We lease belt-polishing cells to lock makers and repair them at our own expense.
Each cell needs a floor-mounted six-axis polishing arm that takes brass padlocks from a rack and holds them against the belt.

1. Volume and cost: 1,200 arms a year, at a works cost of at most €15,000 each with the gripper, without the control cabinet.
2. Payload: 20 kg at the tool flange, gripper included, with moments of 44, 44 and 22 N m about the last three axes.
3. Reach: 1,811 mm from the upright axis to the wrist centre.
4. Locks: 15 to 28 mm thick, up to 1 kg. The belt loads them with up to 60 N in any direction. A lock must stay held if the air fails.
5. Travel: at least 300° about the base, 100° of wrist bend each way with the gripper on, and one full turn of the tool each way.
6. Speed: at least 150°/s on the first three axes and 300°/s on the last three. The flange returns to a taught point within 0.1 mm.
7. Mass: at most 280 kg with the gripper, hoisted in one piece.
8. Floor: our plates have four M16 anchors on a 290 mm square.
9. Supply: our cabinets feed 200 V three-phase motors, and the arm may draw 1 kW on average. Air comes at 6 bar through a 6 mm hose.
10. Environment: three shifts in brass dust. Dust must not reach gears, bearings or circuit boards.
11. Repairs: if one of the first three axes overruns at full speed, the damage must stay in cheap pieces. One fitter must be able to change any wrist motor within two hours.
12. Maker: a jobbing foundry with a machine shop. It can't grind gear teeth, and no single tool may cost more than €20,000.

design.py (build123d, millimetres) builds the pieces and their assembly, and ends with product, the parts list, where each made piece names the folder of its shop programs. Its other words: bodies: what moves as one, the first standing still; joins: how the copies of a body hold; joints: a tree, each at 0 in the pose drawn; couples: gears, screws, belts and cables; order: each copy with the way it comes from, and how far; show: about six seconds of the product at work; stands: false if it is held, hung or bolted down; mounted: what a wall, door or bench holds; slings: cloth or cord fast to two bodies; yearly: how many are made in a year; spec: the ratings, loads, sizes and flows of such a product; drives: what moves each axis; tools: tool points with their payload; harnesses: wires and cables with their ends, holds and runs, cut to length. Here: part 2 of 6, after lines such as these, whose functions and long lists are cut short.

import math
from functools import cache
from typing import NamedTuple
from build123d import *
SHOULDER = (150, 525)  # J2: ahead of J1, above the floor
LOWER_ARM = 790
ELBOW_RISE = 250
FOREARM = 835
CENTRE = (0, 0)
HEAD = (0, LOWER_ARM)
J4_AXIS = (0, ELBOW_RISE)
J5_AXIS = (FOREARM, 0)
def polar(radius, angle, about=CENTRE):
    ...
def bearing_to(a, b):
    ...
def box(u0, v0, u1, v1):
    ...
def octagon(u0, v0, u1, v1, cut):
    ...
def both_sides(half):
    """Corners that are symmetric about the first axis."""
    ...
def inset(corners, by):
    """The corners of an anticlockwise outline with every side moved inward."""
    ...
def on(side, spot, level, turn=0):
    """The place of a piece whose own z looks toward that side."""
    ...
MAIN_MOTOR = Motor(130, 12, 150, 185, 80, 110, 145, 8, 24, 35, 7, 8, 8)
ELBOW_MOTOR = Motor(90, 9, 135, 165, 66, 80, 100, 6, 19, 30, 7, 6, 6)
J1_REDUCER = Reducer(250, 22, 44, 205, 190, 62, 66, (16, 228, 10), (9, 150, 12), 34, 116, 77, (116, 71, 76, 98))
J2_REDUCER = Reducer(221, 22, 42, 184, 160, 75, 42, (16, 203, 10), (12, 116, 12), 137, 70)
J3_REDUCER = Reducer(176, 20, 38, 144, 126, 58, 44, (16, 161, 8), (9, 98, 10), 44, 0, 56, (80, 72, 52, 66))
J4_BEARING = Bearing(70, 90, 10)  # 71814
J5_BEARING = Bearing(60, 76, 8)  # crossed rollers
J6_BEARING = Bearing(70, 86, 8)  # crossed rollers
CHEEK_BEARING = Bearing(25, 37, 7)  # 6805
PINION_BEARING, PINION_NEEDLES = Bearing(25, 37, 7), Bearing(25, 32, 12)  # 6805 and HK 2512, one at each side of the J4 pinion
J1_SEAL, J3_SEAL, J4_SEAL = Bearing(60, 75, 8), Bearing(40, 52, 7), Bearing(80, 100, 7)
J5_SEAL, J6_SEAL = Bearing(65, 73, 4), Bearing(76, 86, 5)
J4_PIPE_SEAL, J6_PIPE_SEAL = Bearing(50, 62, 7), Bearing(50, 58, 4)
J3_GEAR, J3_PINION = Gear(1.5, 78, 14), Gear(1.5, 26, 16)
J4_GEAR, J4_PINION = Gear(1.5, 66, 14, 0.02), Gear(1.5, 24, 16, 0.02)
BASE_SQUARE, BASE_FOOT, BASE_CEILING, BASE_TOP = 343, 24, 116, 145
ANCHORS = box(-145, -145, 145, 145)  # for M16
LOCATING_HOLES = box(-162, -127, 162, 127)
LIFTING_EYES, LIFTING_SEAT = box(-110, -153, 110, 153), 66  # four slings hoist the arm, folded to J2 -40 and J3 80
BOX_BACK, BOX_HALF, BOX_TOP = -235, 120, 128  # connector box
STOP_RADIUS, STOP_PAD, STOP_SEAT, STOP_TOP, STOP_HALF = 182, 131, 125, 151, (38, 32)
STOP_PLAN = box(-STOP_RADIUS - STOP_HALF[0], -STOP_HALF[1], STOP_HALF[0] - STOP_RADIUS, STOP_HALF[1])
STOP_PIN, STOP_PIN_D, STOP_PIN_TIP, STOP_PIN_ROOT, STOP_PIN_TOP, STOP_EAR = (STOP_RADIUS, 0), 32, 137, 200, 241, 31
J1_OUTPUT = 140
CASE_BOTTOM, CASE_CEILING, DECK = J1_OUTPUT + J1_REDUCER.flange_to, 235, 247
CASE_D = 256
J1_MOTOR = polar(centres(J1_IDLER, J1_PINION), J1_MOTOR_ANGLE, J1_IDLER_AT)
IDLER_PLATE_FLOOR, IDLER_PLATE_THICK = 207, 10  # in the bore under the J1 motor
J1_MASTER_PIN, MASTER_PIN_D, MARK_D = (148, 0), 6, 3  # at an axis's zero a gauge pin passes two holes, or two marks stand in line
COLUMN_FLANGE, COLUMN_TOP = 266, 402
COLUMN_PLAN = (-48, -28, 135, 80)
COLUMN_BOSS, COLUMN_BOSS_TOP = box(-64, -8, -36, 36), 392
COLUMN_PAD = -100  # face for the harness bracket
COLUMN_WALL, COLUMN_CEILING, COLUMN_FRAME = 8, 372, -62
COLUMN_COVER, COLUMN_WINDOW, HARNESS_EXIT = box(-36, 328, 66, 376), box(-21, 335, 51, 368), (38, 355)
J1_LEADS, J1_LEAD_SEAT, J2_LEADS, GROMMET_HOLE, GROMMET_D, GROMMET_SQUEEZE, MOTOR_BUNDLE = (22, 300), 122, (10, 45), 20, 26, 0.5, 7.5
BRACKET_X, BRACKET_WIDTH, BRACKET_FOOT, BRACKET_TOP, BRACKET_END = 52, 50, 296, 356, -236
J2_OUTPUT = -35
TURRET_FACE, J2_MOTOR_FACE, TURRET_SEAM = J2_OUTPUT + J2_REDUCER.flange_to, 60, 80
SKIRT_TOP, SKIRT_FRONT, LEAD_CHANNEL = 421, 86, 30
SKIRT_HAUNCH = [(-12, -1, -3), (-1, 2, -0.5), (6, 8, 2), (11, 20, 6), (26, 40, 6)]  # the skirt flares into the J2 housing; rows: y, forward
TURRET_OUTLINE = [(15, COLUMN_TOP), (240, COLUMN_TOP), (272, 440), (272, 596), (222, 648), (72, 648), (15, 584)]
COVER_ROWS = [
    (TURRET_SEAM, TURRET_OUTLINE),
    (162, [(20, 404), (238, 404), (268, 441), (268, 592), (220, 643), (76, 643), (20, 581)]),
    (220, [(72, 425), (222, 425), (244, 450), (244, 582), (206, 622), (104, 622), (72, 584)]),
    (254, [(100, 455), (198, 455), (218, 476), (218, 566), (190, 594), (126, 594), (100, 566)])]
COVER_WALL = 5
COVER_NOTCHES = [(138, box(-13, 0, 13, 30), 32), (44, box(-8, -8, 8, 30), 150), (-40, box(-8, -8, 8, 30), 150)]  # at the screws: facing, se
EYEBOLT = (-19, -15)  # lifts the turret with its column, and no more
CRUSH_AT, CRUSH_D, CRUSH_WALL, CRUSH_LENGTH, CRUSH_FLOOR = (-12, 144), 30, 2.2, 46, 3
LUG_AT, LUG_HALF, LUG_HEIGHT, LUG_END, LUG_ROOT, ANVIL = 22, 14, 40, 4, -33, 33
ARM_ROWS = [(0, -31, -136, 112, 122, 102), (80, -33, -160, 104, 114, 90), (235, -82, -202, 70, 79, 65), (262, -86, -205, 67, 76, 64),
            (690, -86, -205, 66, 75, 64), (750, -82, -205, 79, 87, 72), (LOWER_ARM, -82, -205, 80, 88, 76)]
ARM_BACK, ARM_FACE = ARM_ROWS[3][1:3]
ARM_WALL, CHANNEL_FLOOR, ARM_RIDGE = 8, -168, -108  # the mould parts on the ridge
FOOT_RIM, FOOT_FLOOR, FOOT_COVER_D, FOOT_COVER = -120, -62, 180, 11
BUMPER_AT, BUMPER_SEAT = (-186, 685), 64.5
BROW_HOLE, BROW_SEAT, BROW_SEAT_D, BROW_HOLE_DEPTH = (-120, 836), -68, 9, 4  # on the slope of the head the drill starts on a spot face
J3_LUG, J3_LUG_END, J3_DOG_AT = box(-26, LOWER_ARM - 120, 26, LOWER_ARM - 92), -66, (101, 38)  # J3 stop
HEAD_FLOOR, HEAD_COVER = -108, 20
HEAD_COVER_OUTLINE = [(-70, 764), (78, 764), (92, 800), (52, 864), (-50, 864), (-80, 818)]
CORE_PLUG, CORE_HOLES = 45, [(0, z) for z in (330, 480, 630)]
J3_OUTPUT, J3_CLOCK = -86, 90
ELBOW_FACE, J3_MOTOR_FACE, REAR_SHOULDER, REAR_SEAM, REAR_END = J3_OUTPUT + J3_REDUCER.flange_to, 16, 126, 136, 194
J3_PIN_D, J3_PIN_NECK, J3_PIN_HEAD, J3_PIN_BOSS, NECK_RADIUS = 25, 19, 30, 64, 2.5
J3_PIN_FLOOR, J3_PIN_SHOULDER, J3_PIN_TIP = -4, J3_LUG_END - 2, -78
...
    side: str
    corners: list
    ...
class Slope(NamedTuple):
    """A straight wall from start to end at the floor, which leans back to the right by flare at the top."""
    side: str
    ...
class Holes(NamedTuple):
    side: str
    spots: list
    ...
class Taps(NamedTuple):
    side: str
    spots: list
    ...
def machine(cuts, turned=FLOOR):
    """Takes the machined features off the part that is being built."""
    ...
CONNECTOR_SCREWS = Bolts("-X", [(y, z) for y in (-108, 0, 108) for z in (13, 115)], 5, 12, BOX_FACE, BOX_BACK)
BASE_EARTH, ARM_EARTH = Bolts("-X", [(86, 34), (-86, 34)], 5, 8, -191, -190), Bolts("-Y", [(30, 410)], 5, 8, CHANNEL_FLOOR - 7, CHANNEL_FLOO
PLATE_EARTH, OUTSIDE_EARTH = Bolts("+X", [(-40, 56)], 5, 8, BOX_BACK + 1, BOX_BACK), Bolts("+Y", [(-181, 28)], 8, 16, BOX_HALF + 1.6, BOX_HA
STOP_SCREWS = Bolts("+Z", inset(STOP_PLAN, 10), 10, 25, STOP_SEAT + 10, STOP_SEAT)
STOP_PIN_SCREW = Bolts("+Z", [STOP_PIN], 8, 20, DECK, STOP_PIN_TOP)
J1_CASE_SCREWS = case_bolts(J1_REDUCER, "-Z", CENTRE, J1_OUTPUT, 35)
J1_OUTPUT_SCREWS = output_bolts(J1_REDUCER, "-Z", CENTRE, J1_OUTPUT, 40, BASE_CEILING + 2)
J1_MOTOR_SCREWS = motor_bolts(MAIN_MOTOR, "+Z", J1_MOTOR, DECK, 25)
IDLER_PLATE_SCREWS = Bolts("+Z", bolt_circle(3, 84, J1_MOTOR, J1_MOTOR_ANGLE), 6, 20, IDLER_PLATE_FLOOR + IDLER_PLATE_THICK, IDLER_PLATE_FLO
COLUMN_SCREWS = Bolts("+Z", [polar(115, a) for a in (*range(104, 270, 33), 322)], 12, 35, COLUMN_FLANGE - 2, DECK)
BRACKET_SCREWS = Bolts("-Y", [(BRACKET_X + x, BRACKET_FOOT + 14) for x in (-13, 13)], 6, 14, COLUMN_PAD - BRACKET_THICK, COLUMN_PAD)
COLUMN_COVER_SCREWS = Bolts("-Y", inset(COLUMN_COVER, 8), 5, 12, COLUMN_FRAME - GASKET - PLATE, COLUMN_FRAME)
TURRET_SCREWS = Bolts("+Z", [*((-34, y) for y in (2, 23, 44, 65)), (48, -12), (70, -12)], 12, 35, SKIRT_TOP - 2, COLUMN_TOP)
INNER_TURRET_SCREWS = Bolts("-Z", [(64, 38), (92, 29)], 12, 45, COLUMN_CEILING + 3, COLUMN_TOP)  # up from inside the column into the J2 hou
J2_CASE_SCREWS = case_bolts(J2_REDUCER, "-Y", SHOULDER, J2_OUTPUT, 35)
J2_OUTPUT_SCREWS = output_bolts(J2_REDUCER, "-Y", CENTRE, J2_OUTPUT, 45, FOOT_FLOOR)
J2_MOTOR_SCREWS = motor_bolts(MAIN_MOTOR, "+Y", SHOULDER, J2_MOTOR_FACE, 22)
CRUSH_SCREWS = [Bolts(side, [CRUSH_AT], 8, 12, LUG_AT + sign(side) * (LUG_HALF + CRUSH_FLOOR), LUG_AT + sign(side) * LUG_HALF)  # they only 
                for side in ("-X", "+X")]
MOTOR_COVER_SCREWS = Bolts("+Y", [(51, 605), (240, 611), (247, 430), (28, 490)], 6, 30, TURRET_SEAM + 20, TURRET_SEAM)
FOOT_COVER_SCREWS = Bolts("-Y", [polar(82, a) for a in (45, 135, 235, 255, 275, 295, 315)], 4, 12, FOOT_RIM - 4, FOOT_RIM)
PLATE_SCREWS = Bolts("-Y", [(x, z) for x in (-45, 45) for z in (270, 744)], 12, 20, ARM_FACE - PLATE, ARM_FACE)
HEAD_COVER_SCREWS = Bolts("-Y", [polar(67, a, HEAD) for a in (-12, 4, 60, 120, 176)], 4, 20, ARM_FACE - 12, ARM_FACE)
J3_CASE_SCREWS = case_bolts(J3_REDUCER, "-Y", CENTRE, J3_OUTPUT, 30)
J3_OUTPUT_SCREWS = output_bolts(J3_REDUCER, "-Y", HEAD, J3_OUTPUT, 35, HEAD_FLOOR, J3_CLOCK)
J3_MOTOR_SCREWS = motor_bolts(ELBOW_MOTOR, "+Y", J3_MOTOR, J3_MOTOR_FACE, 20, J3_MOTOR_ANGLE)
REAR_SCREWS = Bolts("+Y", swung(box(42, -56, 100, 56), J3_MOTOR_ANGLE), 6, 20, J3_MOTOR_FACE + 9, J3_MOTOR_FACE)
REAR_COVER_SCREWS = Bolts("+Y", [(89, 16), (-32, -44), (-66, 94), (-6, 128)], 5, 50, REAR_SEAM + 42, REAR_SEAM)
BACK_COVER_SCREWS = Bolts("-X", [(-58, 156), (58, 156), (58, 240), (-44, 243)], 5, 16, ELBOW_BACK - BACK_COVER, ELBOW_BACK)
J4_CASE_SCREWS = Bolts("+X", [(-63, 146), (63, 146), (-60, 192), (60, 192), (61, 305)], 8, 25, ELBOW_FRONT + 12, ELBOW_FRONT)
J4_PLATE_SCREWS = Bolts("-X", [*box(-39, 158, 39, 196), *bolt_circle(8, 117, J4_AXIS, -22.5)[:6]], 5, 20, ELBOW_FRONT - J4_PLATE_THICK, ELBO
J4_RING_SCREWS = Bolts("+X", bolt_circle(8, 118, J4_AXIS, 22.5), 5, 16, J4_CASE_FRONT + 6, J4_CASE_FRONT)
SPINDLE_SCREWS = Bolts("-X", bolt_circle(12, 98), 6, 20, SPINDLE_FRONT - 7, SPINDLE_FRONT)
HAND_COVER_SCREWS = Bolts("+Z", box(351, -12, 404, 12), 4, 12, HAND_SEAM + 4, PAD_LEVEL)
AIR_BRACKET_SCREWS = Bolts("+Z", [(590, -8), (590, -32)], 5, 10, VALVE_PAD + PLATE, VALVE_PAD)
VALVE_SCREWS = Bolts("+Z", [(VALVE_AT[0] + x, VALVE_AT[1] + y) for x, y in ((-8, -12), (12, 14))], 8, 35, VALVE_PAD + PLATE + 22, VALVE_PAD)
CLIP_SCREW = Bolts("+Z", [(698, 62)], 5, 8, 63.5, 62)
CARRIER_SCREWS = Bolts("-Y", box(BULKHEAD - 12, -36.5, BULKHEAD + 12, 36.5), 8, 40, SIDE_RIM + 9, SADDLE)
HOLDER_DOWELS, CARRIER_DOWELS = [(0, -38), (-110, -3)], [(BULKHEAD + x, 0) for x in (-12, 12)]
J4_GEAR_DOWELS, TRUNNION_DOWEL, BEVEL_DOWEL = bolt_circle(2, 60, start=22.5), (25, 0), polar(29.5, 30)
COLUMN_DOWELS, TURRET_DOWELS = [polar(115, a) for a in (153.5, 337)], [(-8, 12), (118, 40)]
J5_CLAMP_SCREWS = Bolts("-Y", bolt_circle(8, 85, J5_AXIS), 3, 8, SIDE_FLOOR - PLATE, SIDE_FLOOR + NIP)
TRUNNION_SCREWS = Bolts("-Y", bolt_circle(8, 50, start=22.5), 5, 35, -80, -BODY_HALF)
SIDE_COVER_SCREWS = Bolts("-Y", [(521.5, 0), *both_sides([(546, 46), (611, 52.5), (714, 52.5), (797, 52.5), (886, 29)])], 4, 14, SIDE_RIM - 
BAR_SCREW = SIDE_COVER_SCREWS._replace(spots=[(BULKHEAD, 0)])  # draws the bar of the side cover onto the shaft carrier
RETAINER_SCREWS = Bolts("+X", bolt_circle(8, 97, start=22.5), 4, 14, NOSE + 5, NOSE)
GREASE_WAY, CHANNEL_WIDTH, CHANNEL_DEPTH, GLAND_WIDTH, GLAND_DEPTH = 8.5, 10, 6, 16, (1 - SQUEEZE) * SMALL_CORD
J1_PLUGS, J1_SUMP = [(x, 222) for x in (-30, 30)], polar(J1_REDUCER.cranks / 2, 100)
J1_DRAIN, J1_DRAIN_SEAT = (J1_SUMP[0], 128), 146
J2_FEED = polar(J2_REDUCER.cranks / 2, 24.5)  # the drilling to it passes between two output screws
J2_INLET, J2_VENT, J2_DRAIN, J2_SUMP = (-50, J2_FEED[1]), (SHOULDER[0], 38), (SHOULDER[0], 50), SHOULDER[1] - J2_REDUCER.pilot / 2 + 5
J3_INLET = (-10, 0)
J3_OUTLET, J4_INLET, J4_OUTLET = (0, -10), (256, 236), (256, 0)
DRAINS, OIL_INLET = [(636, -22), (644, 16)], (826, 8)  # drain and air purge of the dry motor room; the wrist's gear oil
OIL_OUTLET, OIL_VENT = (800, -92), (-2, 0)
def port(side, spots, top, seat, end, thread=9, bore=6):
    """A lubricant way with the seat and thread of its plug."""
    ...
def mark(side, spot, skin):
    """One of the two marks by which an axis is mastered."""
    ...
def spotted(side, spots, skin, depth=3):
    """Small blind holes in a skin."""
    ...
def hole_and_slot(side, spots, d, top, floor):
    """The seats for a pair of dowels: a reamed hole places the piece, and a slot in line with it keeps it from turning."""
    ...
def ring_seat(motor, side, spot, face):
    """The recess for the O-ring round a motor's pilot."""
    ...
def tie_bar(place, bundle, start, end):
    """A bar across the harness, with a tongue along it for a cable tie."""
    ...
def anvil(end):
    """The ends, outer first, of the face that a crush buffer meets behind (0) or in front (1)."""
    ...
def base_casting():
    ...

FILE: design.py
BASE_CUTS = [
    Facing("-Z", 0), J1_OUTPUT_SCREWS.seats(BASE_CEILING - 2), Holes("-Z", LOCATING_HOLES, 8, 0, BASE_FOOT + 1, "ream"),
    Facing("+Z", BASE_TOP),
    Pocket("+Z", [(x + math.copysign(6, x + STOP_RADIUS), y + math.copysign(FIT, y)) for x, y in STOP_PLAN], 5.5, STOP_PAD, STOP_SEAT),
    Bore("+Z", CENTRE, J1_REDUCER.output, BASE_TOP, J1_OUTPUT, 1), Bore("+Z", CENTRE, 92, J1_OUTPUT, BASE_CEILING - 1, 0.5, True),
    Groove("+Z", CENTRE, J1_REDUCER.cranks, GLAND_WIDTH, J1_OUTPUT, J1_OUTPUT - GLAND_DEPTH),
    Groove("+Z", CENTRE, J1_REDUCER.cranks, CHANNEL_WIDTH, J1_OUTPUT - GLAND_DEPTH, J1_OUTPUT - CHANNEL_DEPTH), Holes("+Z", [J1_SUMP], GREASE_WAY - 0.5, J1_OUTPUT - CHANNEL_DEPTH, J1_DRAIN[1] - 1),
    J1_OUTPUT_SCREWS.holes(True), STOP_SCREWS.taps(), Holes("+Z", [J1_MASTER_PIN], MASTER_PIN_D, BASE_TOP, BASE_TOP - 12, "ream"),
    Holes("+Z", LIFTING_EYES, 34, LIFTING_SEAT + 1, LIFTING_SEAT - 2, "flat"), Taps("+Z", LIFTING_EYES, 12, LIFTING_SEAT - 2, 24),
    Holes("+Z", ANCHORS, 36, BASE_FOOT + 1, BASE_FOOT - 2, "flat"), Holes("-Z", ANCHORS, 18, 0, BASE_FOOT),
    Facing("-X", BOX_BACK), CONNECTOR_SCREWS.taps(), Holes("-X", BASE_EARTH.spots, 20, BASE_EARTH.face - 2, BASE_EARTH.face, "flat"), BASE_EARTH.taps(),
    *port("+Y", [J1_DRAIN], J1_DRAIN_SEAT + 4, J1_DRAIN_SEAT, J1_SUMP[1] - 6, bore=GREASE_WAY),
    Holes("+Y", OUTSIDE_EARTH.spots, 22, OUTSIDE_EARTH.face + 4, OUTSIDE_EARTH.face, "flat"), OUTSIDE_EARTH.taps()]


def machined(casting, cuts):
    with BuildPart() as p:
        add(casting)
        machine(cuts)
    return p.part


def make_base():
    return machined(base_casting(), BASE_CUTS)


@cache
def j1_case_casting():
    x, y = J1_MOTOR
    with BuildPart() as p:
        add(boss("Z", CENTRE, CASE_D, DECK, CASE_BOTTOM))
        add(drafted("Z", [(0, 0), (120, 0), (x + 68, y - 66), (x + 68, y + 68), (x - 68, y + 68), (x - 68, 100)], DECK, CASE_BOTTOM, 22))
        add(drafted("Z", box(80, -STOP_EAR, STOP_RADIUS + STOP_EAR, STOP_EAR), DECK, CASE_BOTTOM, STOP_EAR - 1))
        add(drafted("Z", box(-46, -CASE_D / 2 - 1, 46, -105), 236, CASE_BOTTOM, 5))
    return p.part


J1_CASE_CUTS = [
    Facing("-Z", CASE_BOTTOM), Bore("-Z", CENTRE, J1_REDUCER.pilot, CASE_BOTTOM, CASE_BOTTOM + 19, 1),
    Bore("-Z", CENTRE, J1_REDUCER.pilot - 5, CASE_BOTTOM + 19, CASE_CEILING), J1_CASE_SCREWS.taps(),
    Bore("-Z", STOP_PIN, STOP_PIN_D + 16, CASE_BOTTOM, STOP_PIN_ROOT), Bore("-Z", STOP_PIN, STOP_PIN_D, STOP_PIN_ROOT, STOP_PIN_TOP, 1),
    Holes("-Z", [J1_MASTER_PIN], MASTER_PIN_D, CASE_BOTTOM, CASE_BOTTOM + 33, "ream"),
    Facing("+Z", DECK), Bore("+Z", J1_MOTOR, MAIN_MOTOR.pilot, DECK, IDLER_PLATE_FLOOR), Bore("+Z", J1_MOTOR, 38, IDLER_PLATE_FLOOR, DECK - 50),
    ring_seat(MAIN_MOTOR, "+Z", J1_MOTOR, DECK), IDLER_PLATE_SCREWS.taps(), STOP_PIN_SCREW.holes(), Holes("+Z", [J1_MASTER_PIN], CLEARANCE[8], DECK, CASE_BOTTOM + 32, "flat"),
    Bore("+Z", CENTRE, J1_SEAL.outside, DECK, DECK - J1_SEAL.width, 1), Bore("+Z", CENTRE, J1_SEAL.bore + 4, DECK - J1_SEAL.width, CASE_CEILING - 1, through=True),
    J1_MOTOR_SCREWS.taps(), COLUMN_SCREWS.taps(), Holes("+Z", COLUMN_DOWELS, DOWEL_SEAT[10], DECK, DECK - 12, "ream"), *port("-Y", J1_PLUGS, -CASE_D / 2 - 2, 1 - CASE_D / 2, -90)]


def make_j1_case():
    return machined(j1_case_casting(), J1_CASE_CUTS)


@cache
def column_casting():
    x0, y0, x1, y1 = COLUMN_PLAN
    foot = [(-42, -92), (44, -92), (122, -14), (122, 40), (50, 92), (-42, 92), (-92, 40), (-92, -40)]
    waist = [(-34, -58), (62, -58), (128, -14), (128, 50), (90, 86), (-38, 86), (-64, 54), (-64, -30)]
    top = octagon(x0, y0, x1, y1, 10)
    notch = box(J1_MOTOR[0] - 69, J1_MOTOR[1] - 69, 200, 200)  # round the J1 motor
    (left, sill), _, (right, lintel), _ = COLUMN_COVER
    low, high = anvil(1)
    foot_of_anvil, brow = (polar(length, bearing_to(low, high), low) for length in (-4, 70))
    recess = [foot_of_anvil, (x1 + 9, foot_of_anvil[1]), (x1 + 9, brow[1]), brow]  # for the front crush buffer
    with BuildPart() as room:
        add(lofted("Z", [(DECK - 1, inset(foot, 11), 20), (COLUMN_FLANGE, inset(foot, 13), 20), (338, inset(waist, 12), 14), (COLUMN_CEILING, inset(top, 10), 4)], 0))
        add([slab("Z", inset(notch, -COLUMN_WALL), DECK - 2, COLUMN_TOP, 8 + COLUMN_WALL), slab("Y", inset(recess, -16), y0 - 20, LUG_END + 10, 16)], mode=Mode.SUBTRACT)
    with BuildPart() as p:
        add(blended(boss("Z", CENTRE, CASE_D - 1, COLUMN_FLANGE, DECK), "Z", [(COLUMN_FLANGE, 3)]))
        add(lofted("Z", [(COLUMN_FLANGE - 4, foot, 30), (340, waist, 24), (378, inset(top, -0.6), 12), (COLUMN_TOP, top, 12)], 0))
        add(slab("Y", box(BRACKET_X - 25, BRACKET_FOOT, BRACKET_X + 25, BRACKET_FOOT + 30), COLUMN_PAD, -40, 5))
        add(slab("Y", box(left, sill - 5, right, lintel), COLUMN_FRAME - 2.5, -24, 6))
        add(drafted("Z", COLUMN_BOSS, COLUMN_BOSS_TOP, 320, 5, [(COLUMN_BOSS_TOP, 2)]))
        add([room.part, slab("Y", recess, y0 - 20, LUG_END + 2, 2)], mode=Mode.SUBTRACT)
        add([slab("Z", notch, DECK - 1, COLUMN_TOP + 1, 8), slab("Y", COLUMN_WINDOW, COLUMN_FRAME - 3, -10, 8)], mode=Mode.SUBTRACT)
        add(tie_bar(COLUMN_TIE, TRUNK, -64, 80))
    return p.part


COLUMN_CUTS = [Facing("-Z", DECK), COLUMN_SCREWS.holes(True), *hole_and_slot("-Z", COLUMN_DOWELS, 10, DECK, DECK + 13), INNER_TURRET_SCREWS.seats(COLUMN_CEILING - 1),
               Facing("+Z", COLUMN_TOP), TURRET_SCREWS.taps(), INNER_TURRET_SCREWS.holes(True),
               Holes("+Z", TURRET_DOWELS, DOWEL_SEAT[10], COLUMN_TOP, COLUMN_TOP - 12, "ream"), COLUMN_SCREWS.seats(BRACKET_FOOT + 32),
               Holes("+Z", [J2_LEADS], GROMMET_HOLE, COLUMN_TOP, COLUMN_CEILING - 4, "flat"),
               spotted("+Z", [(-56, y) for y in (3, 25)], COLUMN_BOSS_TOP, 6), Facing("-Y", COLUMN_PAD), BRACKET_SCREWS.taps(),
               Pocket("-Y", [(x, z + 11) for x, z in inset(COLUMN_COVER, -12)], 10.5, COLUMN_FRAME - 2.5, COLUMN_FRAME), COLUMN_COVER_SCREWS.taps(),
               Holes("+X", [J1_LEADS], GROMMET_D + 2, J1_LEAD_SEAT + 5, J1_LEAD_SEAT, "flat"), Holes("+X", [J1_LEADS], GROMMET_HOLE, J1_LEAD_SEAT, J1_LEAD_SEAT - 16)]


def make_column():
    return machined(column_casting(), COLUMN_CUTS)


@cache
def turret_casting():
    (x0, y0, x1, y1), (low, high) = COLUMN_PLAN, anvil(0)
    front = [(u, COLUMN_TOP if k < 2 else v) for k, (u, v) in enumerate(inset(TURRET_OUTLINE, 1.6))]
    with BuildPart() as p:
        add(lofted("Y", [(TURRET_FACE + 3, front), (TURRET_SEAM, TURRET_OUTLINE)], 34, [(TURRET_FACE + 3, 14)]))
        add(slab("Z", box(x1 + 3, 0, 280, TURRET_SEAM + 1), COLUMN_TOP - 1, COLUMN_TOP + 1.5), mode=Mode.SUBTRACT)
        add(boss("Y", SHOULDER, J2_REDUCER.flange + 5, TURRET_FACE, TURRET_FACE + 20))
        add(drafted("Y", [(low[0], SKIRT_TOP - 9), (high[0], SKIRT_TOP - 9), high, low], y0 + 0.5, 24, 2))
        add(blended(slab("Z", box(x0, y0, SKIRT_FRONT, y1), COLUMN_TOP, SKIRT_TOP, 15), "Z", [(SKIRT_TOP, 3)]))
        add(lofted("Y", [(y, box(high[0] - 7, COLUMN_TOP - 12, SKIRT_FRONT + ahead, SKIRT_TOP + rise)) for y, ahead, rise in SKIRT_HAUNCH], 6).split(Plane.XY.offset(COLUMN_TOP)))
        add(slab("Y", [(-19, COLUMN_TOP + 2), (60, COLUMN_TOP + 2), (60, 476), (16, 476), (-19, 432)], 20, TURRET_SEAM, 5))
        add(slab("Y", inset(TURRET_OUTLINE, 9), J2_MOTOR_FACE + 2, TURRET_SEAM + 1, 25), mode=Mode.SUBTRACT)
        add(slab("Y", [(-11, 390), (48, 390), (48, 466), (20, 466), (-11, 428)], LEAD_CHANNEL, TURRET_SEAM + 1, 5), mode=Mode.SUBTRACT)  # motor leads
        add(slab("Y", box(30, 390, 150, 440), J2_MOTOR_FACE + 2, TURRET_SEAM + 1), mode=Mode.SUBTRACT)
        add([rod("Y", spot, 18, J2_MOTOR_FACE, TURRET_SEAM) for spot in MOTOR_COVER_SCREWS.spots])
    return p.part


TURRET_CUTS = [
    Facing("+Y", TURRET_SEAM), Pocket("+Y", [polar(97, a, SHOULDER) for a in (45, 135, 225, 315)], 12, J2_MOTOR_FACE + 3, J2_MOTOR_FACE),
    Bore("+Y", SHOULDER, MAIN_MOTOR.pilot, J2_MOTOR_FACE, J2_MOTOR_FACE - 7), ring_seat(MAIN_MOTOR, "+Y", SHOULDER, J2_MOTOR_FACE),
    J2_MOTOR_SCREWS.taps(), MOTOR_COVER_SCREWS.taps(),
    Facing("-Y", TURRET_FACE), Bore("-Y", SHOULDER, J2_REDUCER.pilot, TURRET_FACE, 42, 1), Bore("-Y", SHOULDER, 50, 42, J2_MOTOR_FACE - 6, through=True),
    J2_CASE_SCREWS.taps(), Holes("-Y", [(J2_DRAIN[0], J2_SUMP)], GREASE_WAY, 42, J2_DRAIN[1] + 5),
    Facing("-Z", COLUMN_TOP), TURRET_SCREWS.holes(True), INNER_TURRET_SCREWS.taps(), Taps("-Z", [EYEBOLT], 8, COLUMN_TOP, 22), *hole_and_slot("-Z", TURRET_DOWELS, 10, COLUMN_TOP, COLUMN_TOP + 13),
    *port("-Z", [J2_DRAIN], COLUMN_TOP, COLUMN_TOP + 3, J2_SUMP + 1, bore=GREASE_WAY - 0.5),
    TURRET_SCREWS.seats(SKIRT_TOP + 1, 20), Holes("+Z", [EYEBOLT], 21, SKIRT_TOP + 1, TURRET_SCREWS.head, "flat"), *port("+Z", [J2_VENT], 649, 645, 612),
    spotted("-X", [(34, 454), (61, 454)], -1.5, 5), spotted("-X", [(56, 617)], 45, 5)]


def make_turret():
    return machined(turret_casting(), TURRET_CUTS)


@cache
def motor_cover_casting():
    levels = [level for level, _ in COVER_ROWS]
    inner = [(1, COVER_WALL), (2, COVER_WALL), (2, COVER_WALL - 0.5), (COVER_WALL, 2)]  # an even wall on the slopes
    notches = [(on("-Y", spot, MOTOR_COVER_SCREWS.head + 2, facing - 90), corners, length) for spot, (facing, corners, length) in zip(MOTOR_COVER_SCREWS.spots, COVER_NOTCHES)]
    with BuildPart() as room:
        add(lofted("Y", [(level - less, inset(corners, wall), 34 - wall) for (level, corners), (less, wall) in zip(COVER_ROWS, inner)], 0))
        add([rod("Y", spot, 25, levels[0] - 2, levels[3]) for spot in MOTOR_COVER_SCREWS.spots], mode=Mode.SUBTRACT)
        add([place * drafted("Z", inset(corners, -6), COVER_WALL, -length - COVER_WALL, 8) for place, corners, length in notches], mode=Mode.SUBTRACT)
    with BuildPart() as p:
        add(lofted("Y", COVER_ROWS, 34, [(levels[3], 10)]))
        add(room.part, mode=Mode.SUBTRACT)
        add(slab("Z", box(-20, 60, J1_MOTOR[0] + 45, J1_MOTOR[1] + 45), COLUMN_TOP - 1, DECK + MAIN_MOTOR.length + 3, 16), mode=Mode.SUBTRACT)  # J1 encoder
        add([place * drafted("Z", corners, 0, -length, 3) for place, corners, length in notches], mode=Mode.SUBTRACT)
    return p.part


MOTOR_COVER_CUTS = [Facing("-Y", TURRET_SEAM), MOTOR_COVER_SCREWS.holes(True), MOTOR_COVER_SCREWS.seats(215), spotted("-X", [(115, 449), (142, 465)], 18, 7)]


def make_motor_cover():
    return machined(motor_cover_casting(), MOTOR_COVER_CUTS)


def arm_section(inner, outer, at_inner, widest, at_outer):
    ridge = ARM_RIDGE if inner <= ARM_ROWS[2][1] else inner - 24
    return [(-at_outer, outer), (at_outer, outer), (widest, ridge), (at_inner, inner), (-at_inner, inner), (-widest, ridge)]


@cache
def lower_arm_casting():
    # z, inner face, channel floor, half-width
    hollow = [(112, -43, -142, 92), (255, -85, CHANNEL_FLOOR, 68), (684, -86, CHANNEL_FLOOR, 66)]
    channel = [(60, -132, 78), (255, CHANNEL_FLOOR, 53), (690, CHANNEL_FLOOR, 53), (750, -124, 36)]
    with BuildPart() as groove:
        add(lofted("Z", [(z, [(-half - 1.2, -230), (half + 1.2, -230), (half - 1.2, floor), (1.2 - half, floor)]) for z, floor, half in channel], 8))
        add([drafted("Y", box(x - 12, z - 12, x + 12, z + 12), -240, -100, 8) for x, z in PLATE_SCREWS.spots], mode=Mode.SUBTRACT)
    with BuildPart() as p:
        add(lofted("Z", [(row[0], arm_section(*row[1:])) for row in ARM_ROWS], 8))
        for row, turn in ((ARM_ROWS[0], 1), (ARM_ROWS[-1], -1)):
            half = outline("Z", row[0], arm_section(*row[1:]), 8).split(Plane.YZ)
            revolve(half, Axis((0, 0, row[0]), (0, turn, 0)), 180)
        add(slab("X", [(-136, 0), (-150, 0), (-150, -130), (FOOT_RIM - 2, -130), (FOOT_RIM - 2, -46)], -130, 130), mode=Mode.SUBTRACT)
        add(groove.part, mode=Mode.SUBTRACT)
        add(lofted("Z", [(z, [(7 - half, floor + ARM_WALL), (half - 7, floor + ARM_WALL), (half, face - 26), (half - 8, face - ARM_WALL),
                              (8 - half, face - ARM_WALL), (-half, face - 26)]) for z, face, floor, half in hollow], 8), mode=Mode.SUBTRACT)
        add([rod("Y", spot, CORE_PLUG - 5, -80, -100) for spot in CORE_HOLES], mode=Mode.SUBTRACT)
        add(blended(rod("Y", CENTRE, 206, FOOT_FLOOR - 4, FOOT_RIM + 15, 192), "Y", [(FOOT_FLOOR - 4, 8), (FOOT_RIM + 15, 8)]), mode=Mode.SUBTRACT)
        add([rod("Y", CENTRE, FOOT_COVER_D + 4, FOOT_RIM - 2, -190, FOOT_COVER_D + 8), rod("Y", CENTRE, 140, FOOT_RIM - 3, FOOT_RIM + 16),
             boss("Y", HEAD, 118, HEAD_FLOOR - 2, ARM_FACE - 1)], mode=Mode.SUBTRACT)
        add([rod("Y", spot, 21, ARM_FACE, HEAD_FLOOR, 25) for spot in PLATE_SCREWS.spots[1::2]])
        add(rod("Y", ARM_EARTH.spots[0], 20, CHANNEL_FLOOR + 1, ARM_EARTH.face - 2, 17))
        for side in (-1, 1):  # mastering flats at the foot, grip hollows at the head
            add(lofted("X", [(side * 107, box(-100, 42, -58, 62)), (side * 125, box(-110, 32, -44, 72))], 5), mode=Mode.SUBTRACT)
            add(lofted("X", [(side * 76, box(-126, 764, -104, 826)), (side * 92, box(-138, 750, -92, 846))], 9), mode=Mode.SUBTRACT)
        low, high = (CRUSH_AT[1] + s * LUG_HEIGHT / 2 for s in (-1, 1))  # J2 stop lug and its root
        add([drafted("Y", box(LUG_AT - LUG_HALF - 1.5, low, LUG_AT + LUG_HALF + 1.5, high), LUG_END, LUG_ROOT - 2, 3),
             drafted("Y", box(LUG_AT - 28, 104, LUG_AT + 28, high + 3), LUG_ROOT, -74, 6, [(LUG_ROOT, 2)])])
        add(drafted("Y", J3_LUG, J3_LUG_END, ARM_BACK - ARM_WALL / 2, 3))
    return p.part

LOWER_ARM_CUTS = [
    Facing("-Y", ARM_FACE), Bore("-Y", CENTRE, FOOT_COVER_D + 2, FOOT_RIM - 2, FOOT_RIM), Bore("-Y", CENTRE, 146, FOOT_RIM, FOOT_RIM + 7, 1),
    J2_OUTPUT_SCREWS.seats(FOOT_FLOOR - 4), J3_OUTPUT_SCREWS.seats(HEAD_FLOOR - 2), FOOT_COVER_SCREWS.taps(), PLATE_SCREWS.taps(), HEAD_COVER_SCREWS.taps(),
    Holes("-Y", ARM_EARTH.spots, 21, ARM_EARTH.face - 3, ARM_EARTH.face, "flat"), ARM_EARTH.taps(),
    Bore("+Y", CENTRE, J2_REDUCER.output, ARM_ROWS[0][1], J2_OUTPUT, 1), Bore("+Y", HEAD, J3_REDUCER.output, ARM_ROWS[-1][1], J3_OUTPUT, 1),
    Bore("+Y", CENTRE, J2_REDUCER.cranks + GLAND_WIDTH, J2_OUTPUT, J2_OUTPUT - GLAND_DEPTH),
    Groove("+Y", CENTRE, J2_REDUCER.cranks, CHANNEL_WIDTH, J2_OUTPUT - GLAND_DEPTH, J2_OUTPUT - CHANNEL_DEPTH),
    Holes("+Y", [J2_FEED], GREASE_WAY - 0.5, J2_OUTPUT - CHANNEL_DEPTH, J2_INLET[0] - 1),
    Bore("+Y", HEAD, 72, J3_OUTPUT, HEAD_FLOOR - 3, 1, True), J2_OUTPUT_SCREWS.holes(True), J3_OUTPUT_SCREWS.holes(True),
    *(Bore("+Y", spot, CORE_PLUG, ARM_BACK, ARM_BACK - ARM_WALL - 1, 0.5, True) for spot in CORE_HOLES),
    Holes("+X", [BUMPER_AT], 26, BUMPER_SEAT + 6, BUMPER_SEAT, "flat"), Taps("+X", [BUMPER_AT], 6, BUMPER_SEAT, 14),
    *(screw._replace(head=screw.face).seats(screw.head, CRUSH_D + 4) for screw in CRUSH_SCREWS), CRUSH_SCREWS[1].taps(2 * LUG_HALF + 2),
    *port("+X", [J2_INLET], 124, 113, J2_FEED[0] - 6, bore=GREASE_WAY),
    mark("-X", (-89, LOWER_ARM), -82), spotted("-X", [(-142, 786), (-142, 806)], -83, 6), spotted("-X", [(-60, -62)], -104, 6),
    Bore("-X", BROW_HOLE, BROW_SEAT_D, BROW_SEAT - 8, BROW_SEAT), spotted("-X", [BROW_HOLE], BROW_SEAT, BROW_HOLE_DEPTH)]


def make_lower_arm():
    return machined(lower_arm_casting(), LOWER_ARM_CUTS)


@cache
def head_cover_casting():
    top = ARM_FACE - HEAD_COVER
    with BuildPart() as p:
        add(lofted("Y", [(ARM_FACE, HEAD_COVER_OUTLINE), (top, inset(HEAD_COVER_OUTLINE, 3))], 14, [(top, 5)]))
        add(lofted("Y", [(ARM_FACE + 1, octagon(-56, 772, 56, 842, 22)), (top + 6, octagon(-54, 774, 54, 840, 22))], 10, [(top + 6, 4)]), mode=Mode.SUBTRACT)
    return p.part


HEAD_COVER_CUTS = [Facing("+Y", ARM_FACE), HEAD_COVER_SCREWS.seats(ARM_FACE - HEAD_COVER), HEAD_COVER_SCREWS.holes(),
                   Taps("-Y", [(-30, 802)], 10, ARM_FACE - HEAD_COVER, 9), Taps("-Y", [(-30, 786), (-30, 820)], 5, ARM_FACE - HEAD_COVER, 8)]


def make_head_cover():
    return machined(head_cover_casting(), HEAD_COVER_CUTS)


EQUIPMENT_TAPS = Taps("-Y", [(96, 170), (196, 150), (222, 166)], 6, -78, 9)
SEAT_TAPS = Taps("+Y", box(160, 210, 210, 260), 6, ELBOW_SEAT, 8)


@cache
def elbow_casting():
    inner = [(level, inset(corners, ELBOW_WALL)) for level, (_, corners) in zip((ELBOW_BACK + 16, 95, 142, ELBOW_FRONT - 20), ELBOW_ROWS)]
    hollow = ELBOW_FACE + 11, J3_MOTOR_FACE - 15
    with BuildPart() as room:
        add(lofted("X", inner, 7))
        add(slab("Z", box(ELBOW_BACK, -80, ELBOW_FRONT, 80), 120, ELBOW_FLOOR), mode=Mode.SUBTRACT)
        add(blended(slab("Y", [(108, 50), (190, 160), (102, 160), (86, 100)], *hollow, 14), "Y", [(y, 10) for y in hollow]))
        add([rod("Y", spot, 16, -80, -62) for spot in EQUIPMENT_TAPS.spots], mode=Mode.SUBTRACT)
        add(tie_bar(ELBOW_TIE, WRIST_BUNDLE, -34, 8), mode=Mode.SUBTRACT)
    with BuildPart() as p:
        add(lofted("X", [(x, crowned(corners, 0, ELBOW_PARTING, 1.4 * DRAFT)) for x, corners in ELBOW_ROWS], 12))
        add(drafted("Y", box(150, 200, 220, 270), ELBOW_SEAT, 74, 10))
        add([rod("Y", CENTRE, J3_REDUCER.flange + 5, ELBOW_PARTING, face, J3_REDUCER.flange + more) for face, more in ((ELBOW_FACE, 2), (J3_MOTOR_FACE, 4))])
        add(drafted("Y", NECK_OUTLINE, ELBOW_FACE + 3, ELBOW_PARTING, 16, [(ELBOW_FACE + 3, 8)]))
        add(boss("Y", J3_DOG_AT, J3_PIN_BOSS, ELBOW_FACE, ELBOW_PARTING))
        add(lofted("Y", [(y, inset(REAR_NECK, -more)) for y, more in ((ELBOW_FACE + 12, 2.3), (ELBOW_PARTING, 3.5), (J3_MOTOR_FACE, 3))], 19, [(ELBOW_FACE + 12, 16)]))
        add(lofted("Z", [(z, [(HAUNCH_BACK, a), (HAUNCH_WIDEST, right), (front, right), (front, left), (HAUNCH_WIDEST, left), (HAUNCH_BACK, b)])
                         for z, a, right, front, left, b in NECK_HAUNCH], 10))
        add(drafted("Y", inset(REAR_NECK, -7.5), J3_MOTOR_FACE, 80, 23.5, [(J3_MOTOR_FACE, 7)]), mode=Mode.SUBTRACT)  # a second cove round the rear housing
        add(lofted("Y", [(y, box(-20, COVE_FOOT - DRAFT * abs(y - ELBOW_PARTING), ELBOW_BACK, 180)) for y in (-80, ELBOW_PARTING, 70)], COVE), mode=Mode.SUBTRACT)
        add(room.part, mode=Mode.SUBTRACT)
        add(slab("X", octagon(-62, 172, 56, 238, 14), ELBOW_BACK - 1, ELBOW_BACK + 18, 8), mode=Mode.SUBTRACT)
        add(slab("X", box(-35, 150, 35, 200), ELBOW_BACK - 1, 100, 5), mode=Mode.SUBTRACT)  # the J4 motor comes out this way
        add(slab("X", inset(J4_PLATE, -2), ELBOW_FRONT - 22, ELBOW_FRONT + 1, 8), mode=Mode.SUBTRACT)
    return p.part


J4_DOWELS = [(-65, 170), (68, 288)]
ELBOW_CUTS = [
    Facing("-Y", ELBOW_FACE), Bore("-Y", CENTRE, J3_REDUCER.pilot, ELBOW_FACE, ELBOW_FACE + 21, 1), Bore("-Y", CENTRE, J3_GEAR.tip + 6, ELBOW_FACE + 21, 3),
    Bore("-Y", J3_DOG_AT, J3_PIN_D, ELBOW_FACE, J3_PIN_FLOOR, 1),
    J3_CASE_SCREWS.taps(), EQUIPMENT_TAPS, spotted("-Y", [(103, 282)], -56), spotted("-Y", [(142, 282), (168, 282)], -66.5),
    Facing("+Y", ELBOW_SEAT), SEAT_TAPS,
    Facing("+Y", J3_MOTOR_FACE), Bore("+Y", J3_MOTOR, ELBOW_MOTOR.pilot, J3_MOTOR_FACE, J3_MOTOR_FACE - 6, 1), Bore("+Y", J3_MOTOR, J3_PINION.tip + 6, J3_MOTOR_FACE - 6, -25),
    Bore("+Y", CENTRE, J3_SEAL.outside, J3_MOTOR_FACE, J3_MOTOR_FACE - J3_SEAL.width, 1), Bore("+Y", CENTRE, J3_SEAL.bore + 4, J3_MOTOR_FACE - J3_SEAL.width, 2, through=True),
    ring_seat(ELBOW_MOTOR, "+Y", J3_MOTOR, J3_MOTOR_FACE), J3_MOTOR_SCREWS.taps(13), REAR_SCREWS.taps(),
    Holes("+Y", [J3_PIN_VENT], J3_PIN_VENT_D, J3_MOTOR_FACE, J3_PIN_FLOOR - 1),
    Facing("+X", ELBOW_FRONT), J4_CASE_SCREWS.taps(), Holes("+X", J4_DOWELS, 6, ELBOW_FRONT, ELBOW_FRONT - 10, "ream"),
    Facing("-X", ELBOW_BACK), BACK_COVER_SCREWS.taps(), mark("-X", (ELBOW_FACE + 5, 0), -89), spotted("-X", [(-28, -20), (-28, 20)], -87), spotted("-X", [(-28, -56)], -70, 4),
    *port("-X", [J3_INLET], -91, -86, -60), *port("-Z", [J3_OUTLET], -91, -86, -60)]


def make_elbow_housing():
    return machined(elbow_casting(), ELBOW_CUTS)


@cache
def rear_housing_casting():
    with BuildPart() as room:
        add(slab("Y", inset(REAR_NECK, 6), J3_MOTOR_FACE - 1, REAR_SEAM + 1, 10))
        add([rod("Y", spot, 20, J3_MOTOR_FACE - 2, REAR_SCREWS.head + 2) for spot in REAR_SCREWS.spots], mode=Mode.SUBTRACT)
        add(rod("Y", REAR_COVER_SCREWS.spots[0], 18, REAR_SEAM - 16, REAR_SEAM + 2), mode=Mode.SUBTRACT)
        add(tie_bar(REAR_TIE, BUNDLE, -10, 60), mode=Mode.SUBTRACT)
    with BuildPart() as p:
        add(drafted("Y", REAR_NECK, J3_MOTOR_FACE, REAR_SHOULDER + 4, 16))
        add(drafted("Y", CONDUIT_GUARD, J3_MOTOR_FACE, REAR_SHOULDER + 4, 2))
        add(lofted("Y", [(REAR_SHOULDER - 2, inset(REAR_CAP, 0.3)), (REAR_SEAM, REAR_CAP)], 24, [(REAR_SHOULDER - 2, 3)]))
        add([rod("Y", spot, 16, REAR_SHOULDER, REAR_SEAM - 16, 14) for spot in REAR_COVER_SCREWS.spots[1:]])
        add(room.part, mode=Mode.SUBTRACT)
    return p.part


REAR_HOUSING_CUTS = [
    Facing("-Y", J3_MOTOR_FACE), REAR_SCREWS.holes(True), Holes("-Y", [CONDUIT_START], 42, REAR_SHOULDER - 3, REAR_SHOULDER, "flat"),
    Facing("+Y", REAR_SEAM), Pocket("+Y", REAR_VENT, 9, REAR_SEAM, REAR_SHOULDER - 3), Taps("+Y", [CONDUIT_START], 32, REAR_SEAM, 13, 1.5),
    REAR_SCREWS.seats(REAR_SCREWS.head + 2), REAR_COVER_SCREWS.taps()]


def make_rear_housing():
    return machined(rear_housing_casting(), REAR_HOUSING_CUTS)


@cache
def rear_cover_casting():
    with BuildPart() as room:
        add(lofted("Y", [(REAR_SEAM - 1, inset(REAR_CAP, COVER_WALL)), (REAR_END - COVER_WALL, inset(REAR_CAP, COVER_WALL + 2))], 19, [(REAR_END - COVER_WALL, 9)]))
        add([rod("Y", spot, 20, REAR_SEAM - 2, REAR_END) for spot in REAR_COVER_SCREWS.spots], mode=Mode.SUBTRACT)
    with BuildPart() as p:
        add(lofted("Y", [(REAR_SEAM, REAR_CAP), (REAR_END, inset(REAR_CAP, 2))], 24, [(REAR_END, 14)]))
        add(room.part, mode=Mode.SUBTRACT)
    return p.part


REAR_COVER_CUTS = [Facing("-Y", REAR_SEAM), REAR_COVER_SCREWS.seats(REAR_END), REAR_COVER_SCREWS.holes()]


def make_rear_cover():
    return machined(rear_cover_casting(), REAR_COVER_CUTS)


@cache
def j4_case_casting():
    nose = [polar(76, a, J4_AXIS) for a in (247.5, 292.5, 337.5, 22.5, 67.5, 112.5, 157.5, 202.5)]
    with BuildPart() as p:
        add(lofted("X", [(ELBOW_FRONT, ELBOW_OUTLINE, 12), (ELBOW_FRONT + 28, inset(ELBOW_OUTLINE, 1), 12), (J4_CASE_FRONT, nose, 66)], 0))
    return p.part


J4_CASE_CUTS = [  # the seats of spindle and pinion and the dowel holes of the motor plate are cut in one set-up
    Facing("-X", ELBOW_FRONT), Bore("-X", J4_AXIS, J4_GEAR.tip + 3, ELBOW_FRONT, J4_CHAMBER), Bore("-X", J4_MOTOR, J4_PINION.tip + 4, ELBOW_FRONT, J4_CHAMBER),
    J4_PLATE_SCREWS.taps(), *hole_and_slot("-X", J4_DOWELS, 6, ELBOW_FRONT, ELBOW_FRONT + 11),
    Facing("+X", J4_CASE_FRONT), Bore("+X", J4_AXIS, J4_BEARING.outside, J4_CASE_FRONT, J4_SHOULDER, 1),
    Bore("+X", J4_MOTOR, PINION_NEEDLES.outside + 2, J4_CASE_FRONT, NEEDLE_MOUTH), Bore("+X", J4_MOTOR, NEEDLE_SEAT, NEEDLE_MOUTH, J4_CHAMBER - 1, 0.5, True),
    Holes("+X", J4_PLATE_DOWELS, 10, J4_CASE_FRONT, J4_CASE_SCREWS.head, "flat"), Holes("+X", J4_PLATE_DOWELS, DOWEL_SEAT[6], J4_CASE_SCREWS.head, ELBOW_FRONT - 1, "ream"),
    Bore("+X", J4_AXIS, 84, J4_SHOULDER, J4_SHOULDER - 4, through=True), J4_RING_SCREWS.taps(), J4_CASE_SCREWS.seats(J4_CASE_FRONT), J4_CASE_SCREWS.holes(),
    mark("+Y", (J4_CASE_FRONT - 5, ELBOW_RISE), 71), *port("+Y", [J4_INLET], 79, 76, 48), *port("-Z", [J4_OUTLET], 127, 131, 162)]


def make_j4_case():
    return machined(j4_case_casting(), J4_CASE_CUTS)


def tube_section(right, left, half):
    return crowned(box(right + DRAFT * half, -half, left - DRAFT * half, half), 1, 0)


@cache
def forearm_casting():
    ends = [SPINDLE_FRONT + 20, *(row[0] for row in TUBE_ROWS[1:-1]), FORK_ROOT - 7]
    with BuildPart() as room:
        add(lofted("X", [(x, inset(box(y0, -h, y1, h), TUBE_WALL), r - TUBE_WALL) for x, (_, y0, y1, h, r) in zip(ends, TUBE_ROWS)], 0))
        add(slab("X", box(FORK + 7, -39, CHEEK - 9, 39), FORK_ROOT - 30, FOREARM - 40, 10))  # the cheek is hollow up to its bearing
        add(slab("Y", SIDE_CAVITY, SIDE_RIM - 1, SIDE_FLOOR - 2, 8))
        add(slab("Y", both_sides([*SIDE_CAVITY[:5:-1], (ends[-1], SIDE_CAVITY[5][1])]), SIDE_FLOOR - 4, -26, 8))
        add(slab("Y", both_sides([(x, SIDE_CAVITY[5][1]) for x in (CARRIER_BACK, ends[-1])]), SIDE_FLOOR - 4, -26, 3))
        add(slab("Y", box(BULKHEAD - SADDLE_HALF - 2, -50, BULKHEAD + SADDLE_HALF + 2, 50), SADDLE - 2.5, SIDE_FLOOR), mode=Mode.SUBTRACT)
        add([slab("Y", box(BULKHEAD - 12, s * (CARRIER_HALF - 2), BULKHEAD + 12, s * 56), SIDE_RIM - 2, SIDE_FLOOR, 4) for s in (-1, 1)], mode=Mode.SUBTRACT)
        add(slab("Z", box(578, -44, 650, 6), VALVE_PAD - 17, VALVE_PAD, 8), mode=Mode.SUBTRACT)
        add(tie_bar(FOREARM_TIE, WRIST_BUNDLE, -70, 70), mode=Mode.SUBTRACT)
    with BuildPart() as p:
        add(lofted("X", [(x, tube_section(y0, y1, h), r) for x, y0, y1, h, r in TUBE_ROWS], 0, [(FORK_ROOT, 6)]))
        add(blended(slab("Y", crowned(SIDE_OUTLINE, 1, 0), SIDE_RIM, -FORK, 18), "Y", [(-FORK, 4)]))
        add(lofted("Y", [(y, crowned(both_sides(half), 1, 0)) for y, half in ((-62, [(517, 41), (566, 57), (716, 57)]), (-14, [(500, 38), (560, 56), (712, 54)]))], 16))
        add(blended(slab("Y", crowned(CHEEK_OUTLINE, 1, 0), FORK, CHEEK + 0.1, 22), "Y", [(CHEEK + 0.1, 12), (FORK, 4)]) & slab("X", tube_section(0, CHEEK, 60), 680, 900))
        add(lofted("Y", [(70, crowned(box(572, -40, 668, 40), 1, 0)), (EQUIPMENT_SEAT, crowned(box(592, -35, 660, 35), 1, 0))], 8))
        add(drafted("Z", box(574, -46, 656, 8), VALVE_PAD, VALVE_PAD - 14, 8))
        add(rod("Z", CLIP_SCREW.spots[0], 20, CLIP_SCREW.face - 10, CLIP_SCREW.face, 16))
        add(PAD * slab("Z", HAND_COVER, 56, PAD_LEVEL, 18))
        add([PAD * rod("Z", spot, 26, 56, PAD_LEVEL, 22) for spot in (AIR_OUTLET, LEAD_OUTLET)])
        add(room.part, mode=Mode.SUBTRACT)
        add(lofted("Y", [(60, box(582, -31, 660, 31)), (105, box(596, -28, 654, 28))], 6), mode=Mode.SUBTRACT)
        add(PAD * slab("Z", HAND_HOLE, 50, PAD_LEVEL + 1, 10), mode=Mode.SUBTRACT)
    return p.part


CHEEK_MOUTH = CHEEK_SEAT + CHEEK_BEARING.width + 1
FOREARM_CUTS = [
    Facing("+Y", EQUIPMENT_SEAT), Taps("+Y", box(606, -20, 646, 20), 5, EQUIPMENT_SEAT, 8),
    Bore("+Y", J5_AXIS, CHEEK_BEARING.outside + 0.5, CHEEK, CHEEK_MOUTH, 1), Bore("+Y", J5_AXIS, CHEEK_BEARING.outside - 0.5, CHEEK_MOUTH, FORK - 1, through=True),
    mark("+Y", (TUBE_BACK + 6, 0), 65), Holes("+Y", [(FOREARM + J5_MASTER_PIN, 0)], MASTER_PIN_D, CHEEK, FORK - 1, "ream"),
    Facing("-Y", SIDE_RIM), Pocket("-Y", inset(box(BULKHEAD - 30, -CARRIER_HALF, BULKHEAD + 30, CARRIER_HALF), -SADDLE_PLAY), 8.5, SIDE_RIM, SADDLE),
    *(Slope("-Y", *((BULKHEAD + s * x, s * (CARRIER_HALF + SADDLE_PLAY)) for x in (14, -14)), WEDGE_FLARE, SIDE_RIM, WEDGE_FOOT) for s in (-1, 1)),
    *(Pocket("-Y", box(x0, -47.5, x1, 47.5), 5.5, SADDLE - 3, CARRIER_UNDER + 1) for x0, x1 in ((698, BULKHEAD - SADDLE_HALF), (BULKHEAD + SADDLE_HALF, CARRIER_FRONT + 3))),
    Bore("-Y", J5_AXIS, 95, SIDE_FLOOR - 3, SIDE_FLOOR + NIP), Bore("-Y", J5_AXIS, J5_BEARING.outside, SIDE_FLOOR + NIP, J5_SEAT, 0.5),
    Bore("-Y", J5_AXIS, J5_SEAL.outside, J5_SEAT, -FORK - 2), Bore("-Y", J5_AXIS, J5_SEAL.bore + 3, -FORK - 2, -FORK + 1, through=True),
    SIDE_COVER_SCREWS.taps(), CARRIER_SCREWS.taps(), J5_CLAMP_SCREWS.taps(), Holes("-Y", CARRIER_DOWELS, DOWEL_SEAT[8], SADDLE, SADDLE + 15, "ream"),
    Holes("-Y", [J5_AXIS], CHEEK_BEARING.outside, FORK - 1, CHEEK_MOUTH + 1, "line bore"),
    Facing("-X", TUBE_BACK), Bore("-X", CENTRE, SPINDLE_FLANGE_D, TUBE_BACK, SPINDLE_FRONT, 1), Bore("-X", CENTRE, PASSAGE + 10, SPINDLE_FRONT, SPINDLE_FRONT + 21, through=True),
    SPINDLE_SCREWS.taps(), Facing("+Z", VALVE_PAD), AIR_BRACKET_SCREWS.taps(), VALVE_SCREWS.taps(), Facing("+Z", CLIP_SCREW.face), CLIP_SCREW.taps(),
    spotted("+Z", [(680, -70)], 58, 4), spotted("+Z", [(680, -44)], 59, 2), spotted("+Z", [(548, 28)], 64, 2), spotted("+Z", [(626, 111)], 36, 4),
    *port("-Z", [OIL_OUTLET], -60, -56.5, -44, 11)]
PAD_CUTS = [Facing("+Z", PAD_LEVEL), HAND_COVER_SCREWS.taps(), Taps("+Z", [AIR_OUTLET, LEAD_OUTLET], 12, PAD_LEVEL, 18, 1.5)]


def make_forearm():
    with BuildPart() as p:
        add(forearm_casting())
        machine(FOREARM_CUTS)
        machine(PAD_CUTS, PAD)
    return p.part


@cache
def side_cover_casting():
    seam = SIDE_RIM - GASKET
    bulge = both_sides([(518, 41), (566, 56), (690, 56)])
    with BuildPart() as p:
        add(lofted("Y", [(seam, SIDE_OUTLINE, 18), (seam - 5, inset(SIDE_OUTLINE, 0.5), 18), (SIDE_TOP, inset(SIDE_OUTLINE, 10), 12)], 0, [(SIDE_TOP, 6), (seam - 5, 4)]))
        add(lofted("Y", [(seam - 3, bulge), (SIDE_BULGE, both_sides([(536, 28), (574, 40), (660, 40)]))], 14, [(SIDE_BULGE, 5)]))
        add(slab("Z", SIDE_NOSE, -60, 60), mode=Mode.SUBTRACT)
        add([lofted("Y", [(seam + 1, room), (SIDE_TOP + 6.5, inset(room, 0.5))], 8) for room in SIDE_ROOMS], mode=Mode.SUBTRACT)
        add([slab("Y", box(x - 4 - 14 * (z == 0), z - 4 - 14 * (z < 0), x + 4, z + 4 + 14 * (z > 0)), SIDE_COVER_SCREWS.head - 2, SIDE_BULGE - 1, 3.9)
             for x, z in SIDE_COVER_SCREWS.spots], mode=Mode.SUBTRACT)
    return p.part


SIDE_COVER_CUTS = [Facing("+Y", SIDE_RIM - GASKET), SIDE_COVER_SCREWS.seats(SIDE_BULGE + 2, 7.4), SIDE_COVER_SCREWS.holes(), BAR_SCREW.seats(SIDE_TOP, 7.4), BAR_SCREW.holes(),
                   *(Pocket("-Y", corners, 1.7, SIDE_TOP - 0.5, SIDE_TOP + 1.5) for corners in SIDE_GROOVES),
                   *port("-Y", DRAINS, SIDE_BULGE - 1, SIDE_BULGE + 4, SIDE_TOP + 8, 11), *port("-Y", [OIL_INLET], SIDE_TOP - 1, SIDE_TOP + 2, SIDE_TOP + 8)]


def make_side_cover():
    return machined(side_cover_casting(), SIDE_COVER_CUTS)


@cache
def wrist_body_casting():
    rows = [(y, inset(BODY_OUTLINE, less)) for y, less in ((-BODY_HALF, 9), (10 - BODY_HALF, 1), (0, 0), (BODY_HALF - 10, 1), (BODY_HALF, 9))]
    with BuildPart() as p:
        add(lofted("Y", rows, 10, [(10 - BODY_HALF, 6), (BODY_HALF - 10, 6)]))
        add(rod("X", CENTRE, 2 * BODY_HALF - 1, 24, NOSE))
        add(blended(slab("Y", inset(BODY_OUTLINE, 7), -39, 42, 8), "Y", [(-39, 4), (42, 4)]), mode=Mode.SUBTRACT)
        add([rod("X", CENTRE, 54, TUNNEL_FLOOR - 6, TUNNEL_MOUTH + 2.5, 66), rod("Y", CENTRE, 30, 10, 43), rod("X", TORQUE_ROD, 17, -43, TUNNEL_FLOOR)])
        add([rod("X", CENTRE, TUNNEL_D - 7, TUNNEL_FLOOR + 2.5, TUNNEL_MOUTH + 3, TUNNEL_D - 5), rod("Y", CENTRE, PIVOT_BORE - 4, 0, BODY_HALF + 1)], mode=Mode.SUBTRACT)
        add(rod("Z", OIL_VENT, 22, 78, 72, 20))
    return p.part

WRIST_BODY_CUTS = [
    Facing("-Y", -BODY_HALF), Bore("-Y", CENTRE, TRUNNION_PILOT, -BODY_HALF, CROSS_FROM + 0.8, 0.5, True), TRUNNION_SCREWS.taps(),
    Holes("-Y", [CENTRE], 20, CROSS_FROM, CROSS_FROM + 2.8, "flat"), Holes("-Y", [CENTRE], 11, CROSS_FROM + 2.8, CROSS_FROM + 8, "flat"),
    Holes("-Y", [TRUNNION_DOWEL], 5, -BODY_HALF, 8 - BODY_HALF, "ream"),
    Facing("+Y", BODY_HALF), Bore("+Y", CENTRE, PIVOT_D, BODY_HALF, 41, 0.5), Holes("+Y", [CENTRE], PIVOT_BORE + 1, 41, 14),
    Holes("+Y", [(J5_MASTER_PIN, 0)], MASTER_PIN_D, BODY_HALF, BODY_HALF - 7, "ream"),
    Facing("+X", NOSE), Bore("+X", CENTRE, J6_BEARING.outside, NOSE, J6_SEAT, 0.5), Bore("+X", CENTRE, 82.5, J6_SEAT, TUNNEL_MOUTH),
    Bore("+X", CENTRE, J6_PIPE_SEAL.outside, TUNNEL_MOUTH, TUNNEL_SEAT, 0.5), Bore("+X", CENTRE, PASSAGE + 2, TUNNEL_SEAT, TUNNEL_SEAT - 2.5),
    Bore("+X", CENTRE, TUNNEL_D, TUNNEL_SEAT - 2.5, TUNNEL_FLOOR), RETAINER_SCREWS.taps(),
    Holes("+X", [TORQUE_ROD], TORQUE_ROD_D, TUNNEL_FLOOR, TUNNEL_FLOOR - TORQUE_ROD_GRIP - 2), *port("+Z", [OIL_VENT], 85, 82, 71)]


def make_wrist_body():
    return machined(wrist_body_casting(), WRIST_BODY_CUTS)
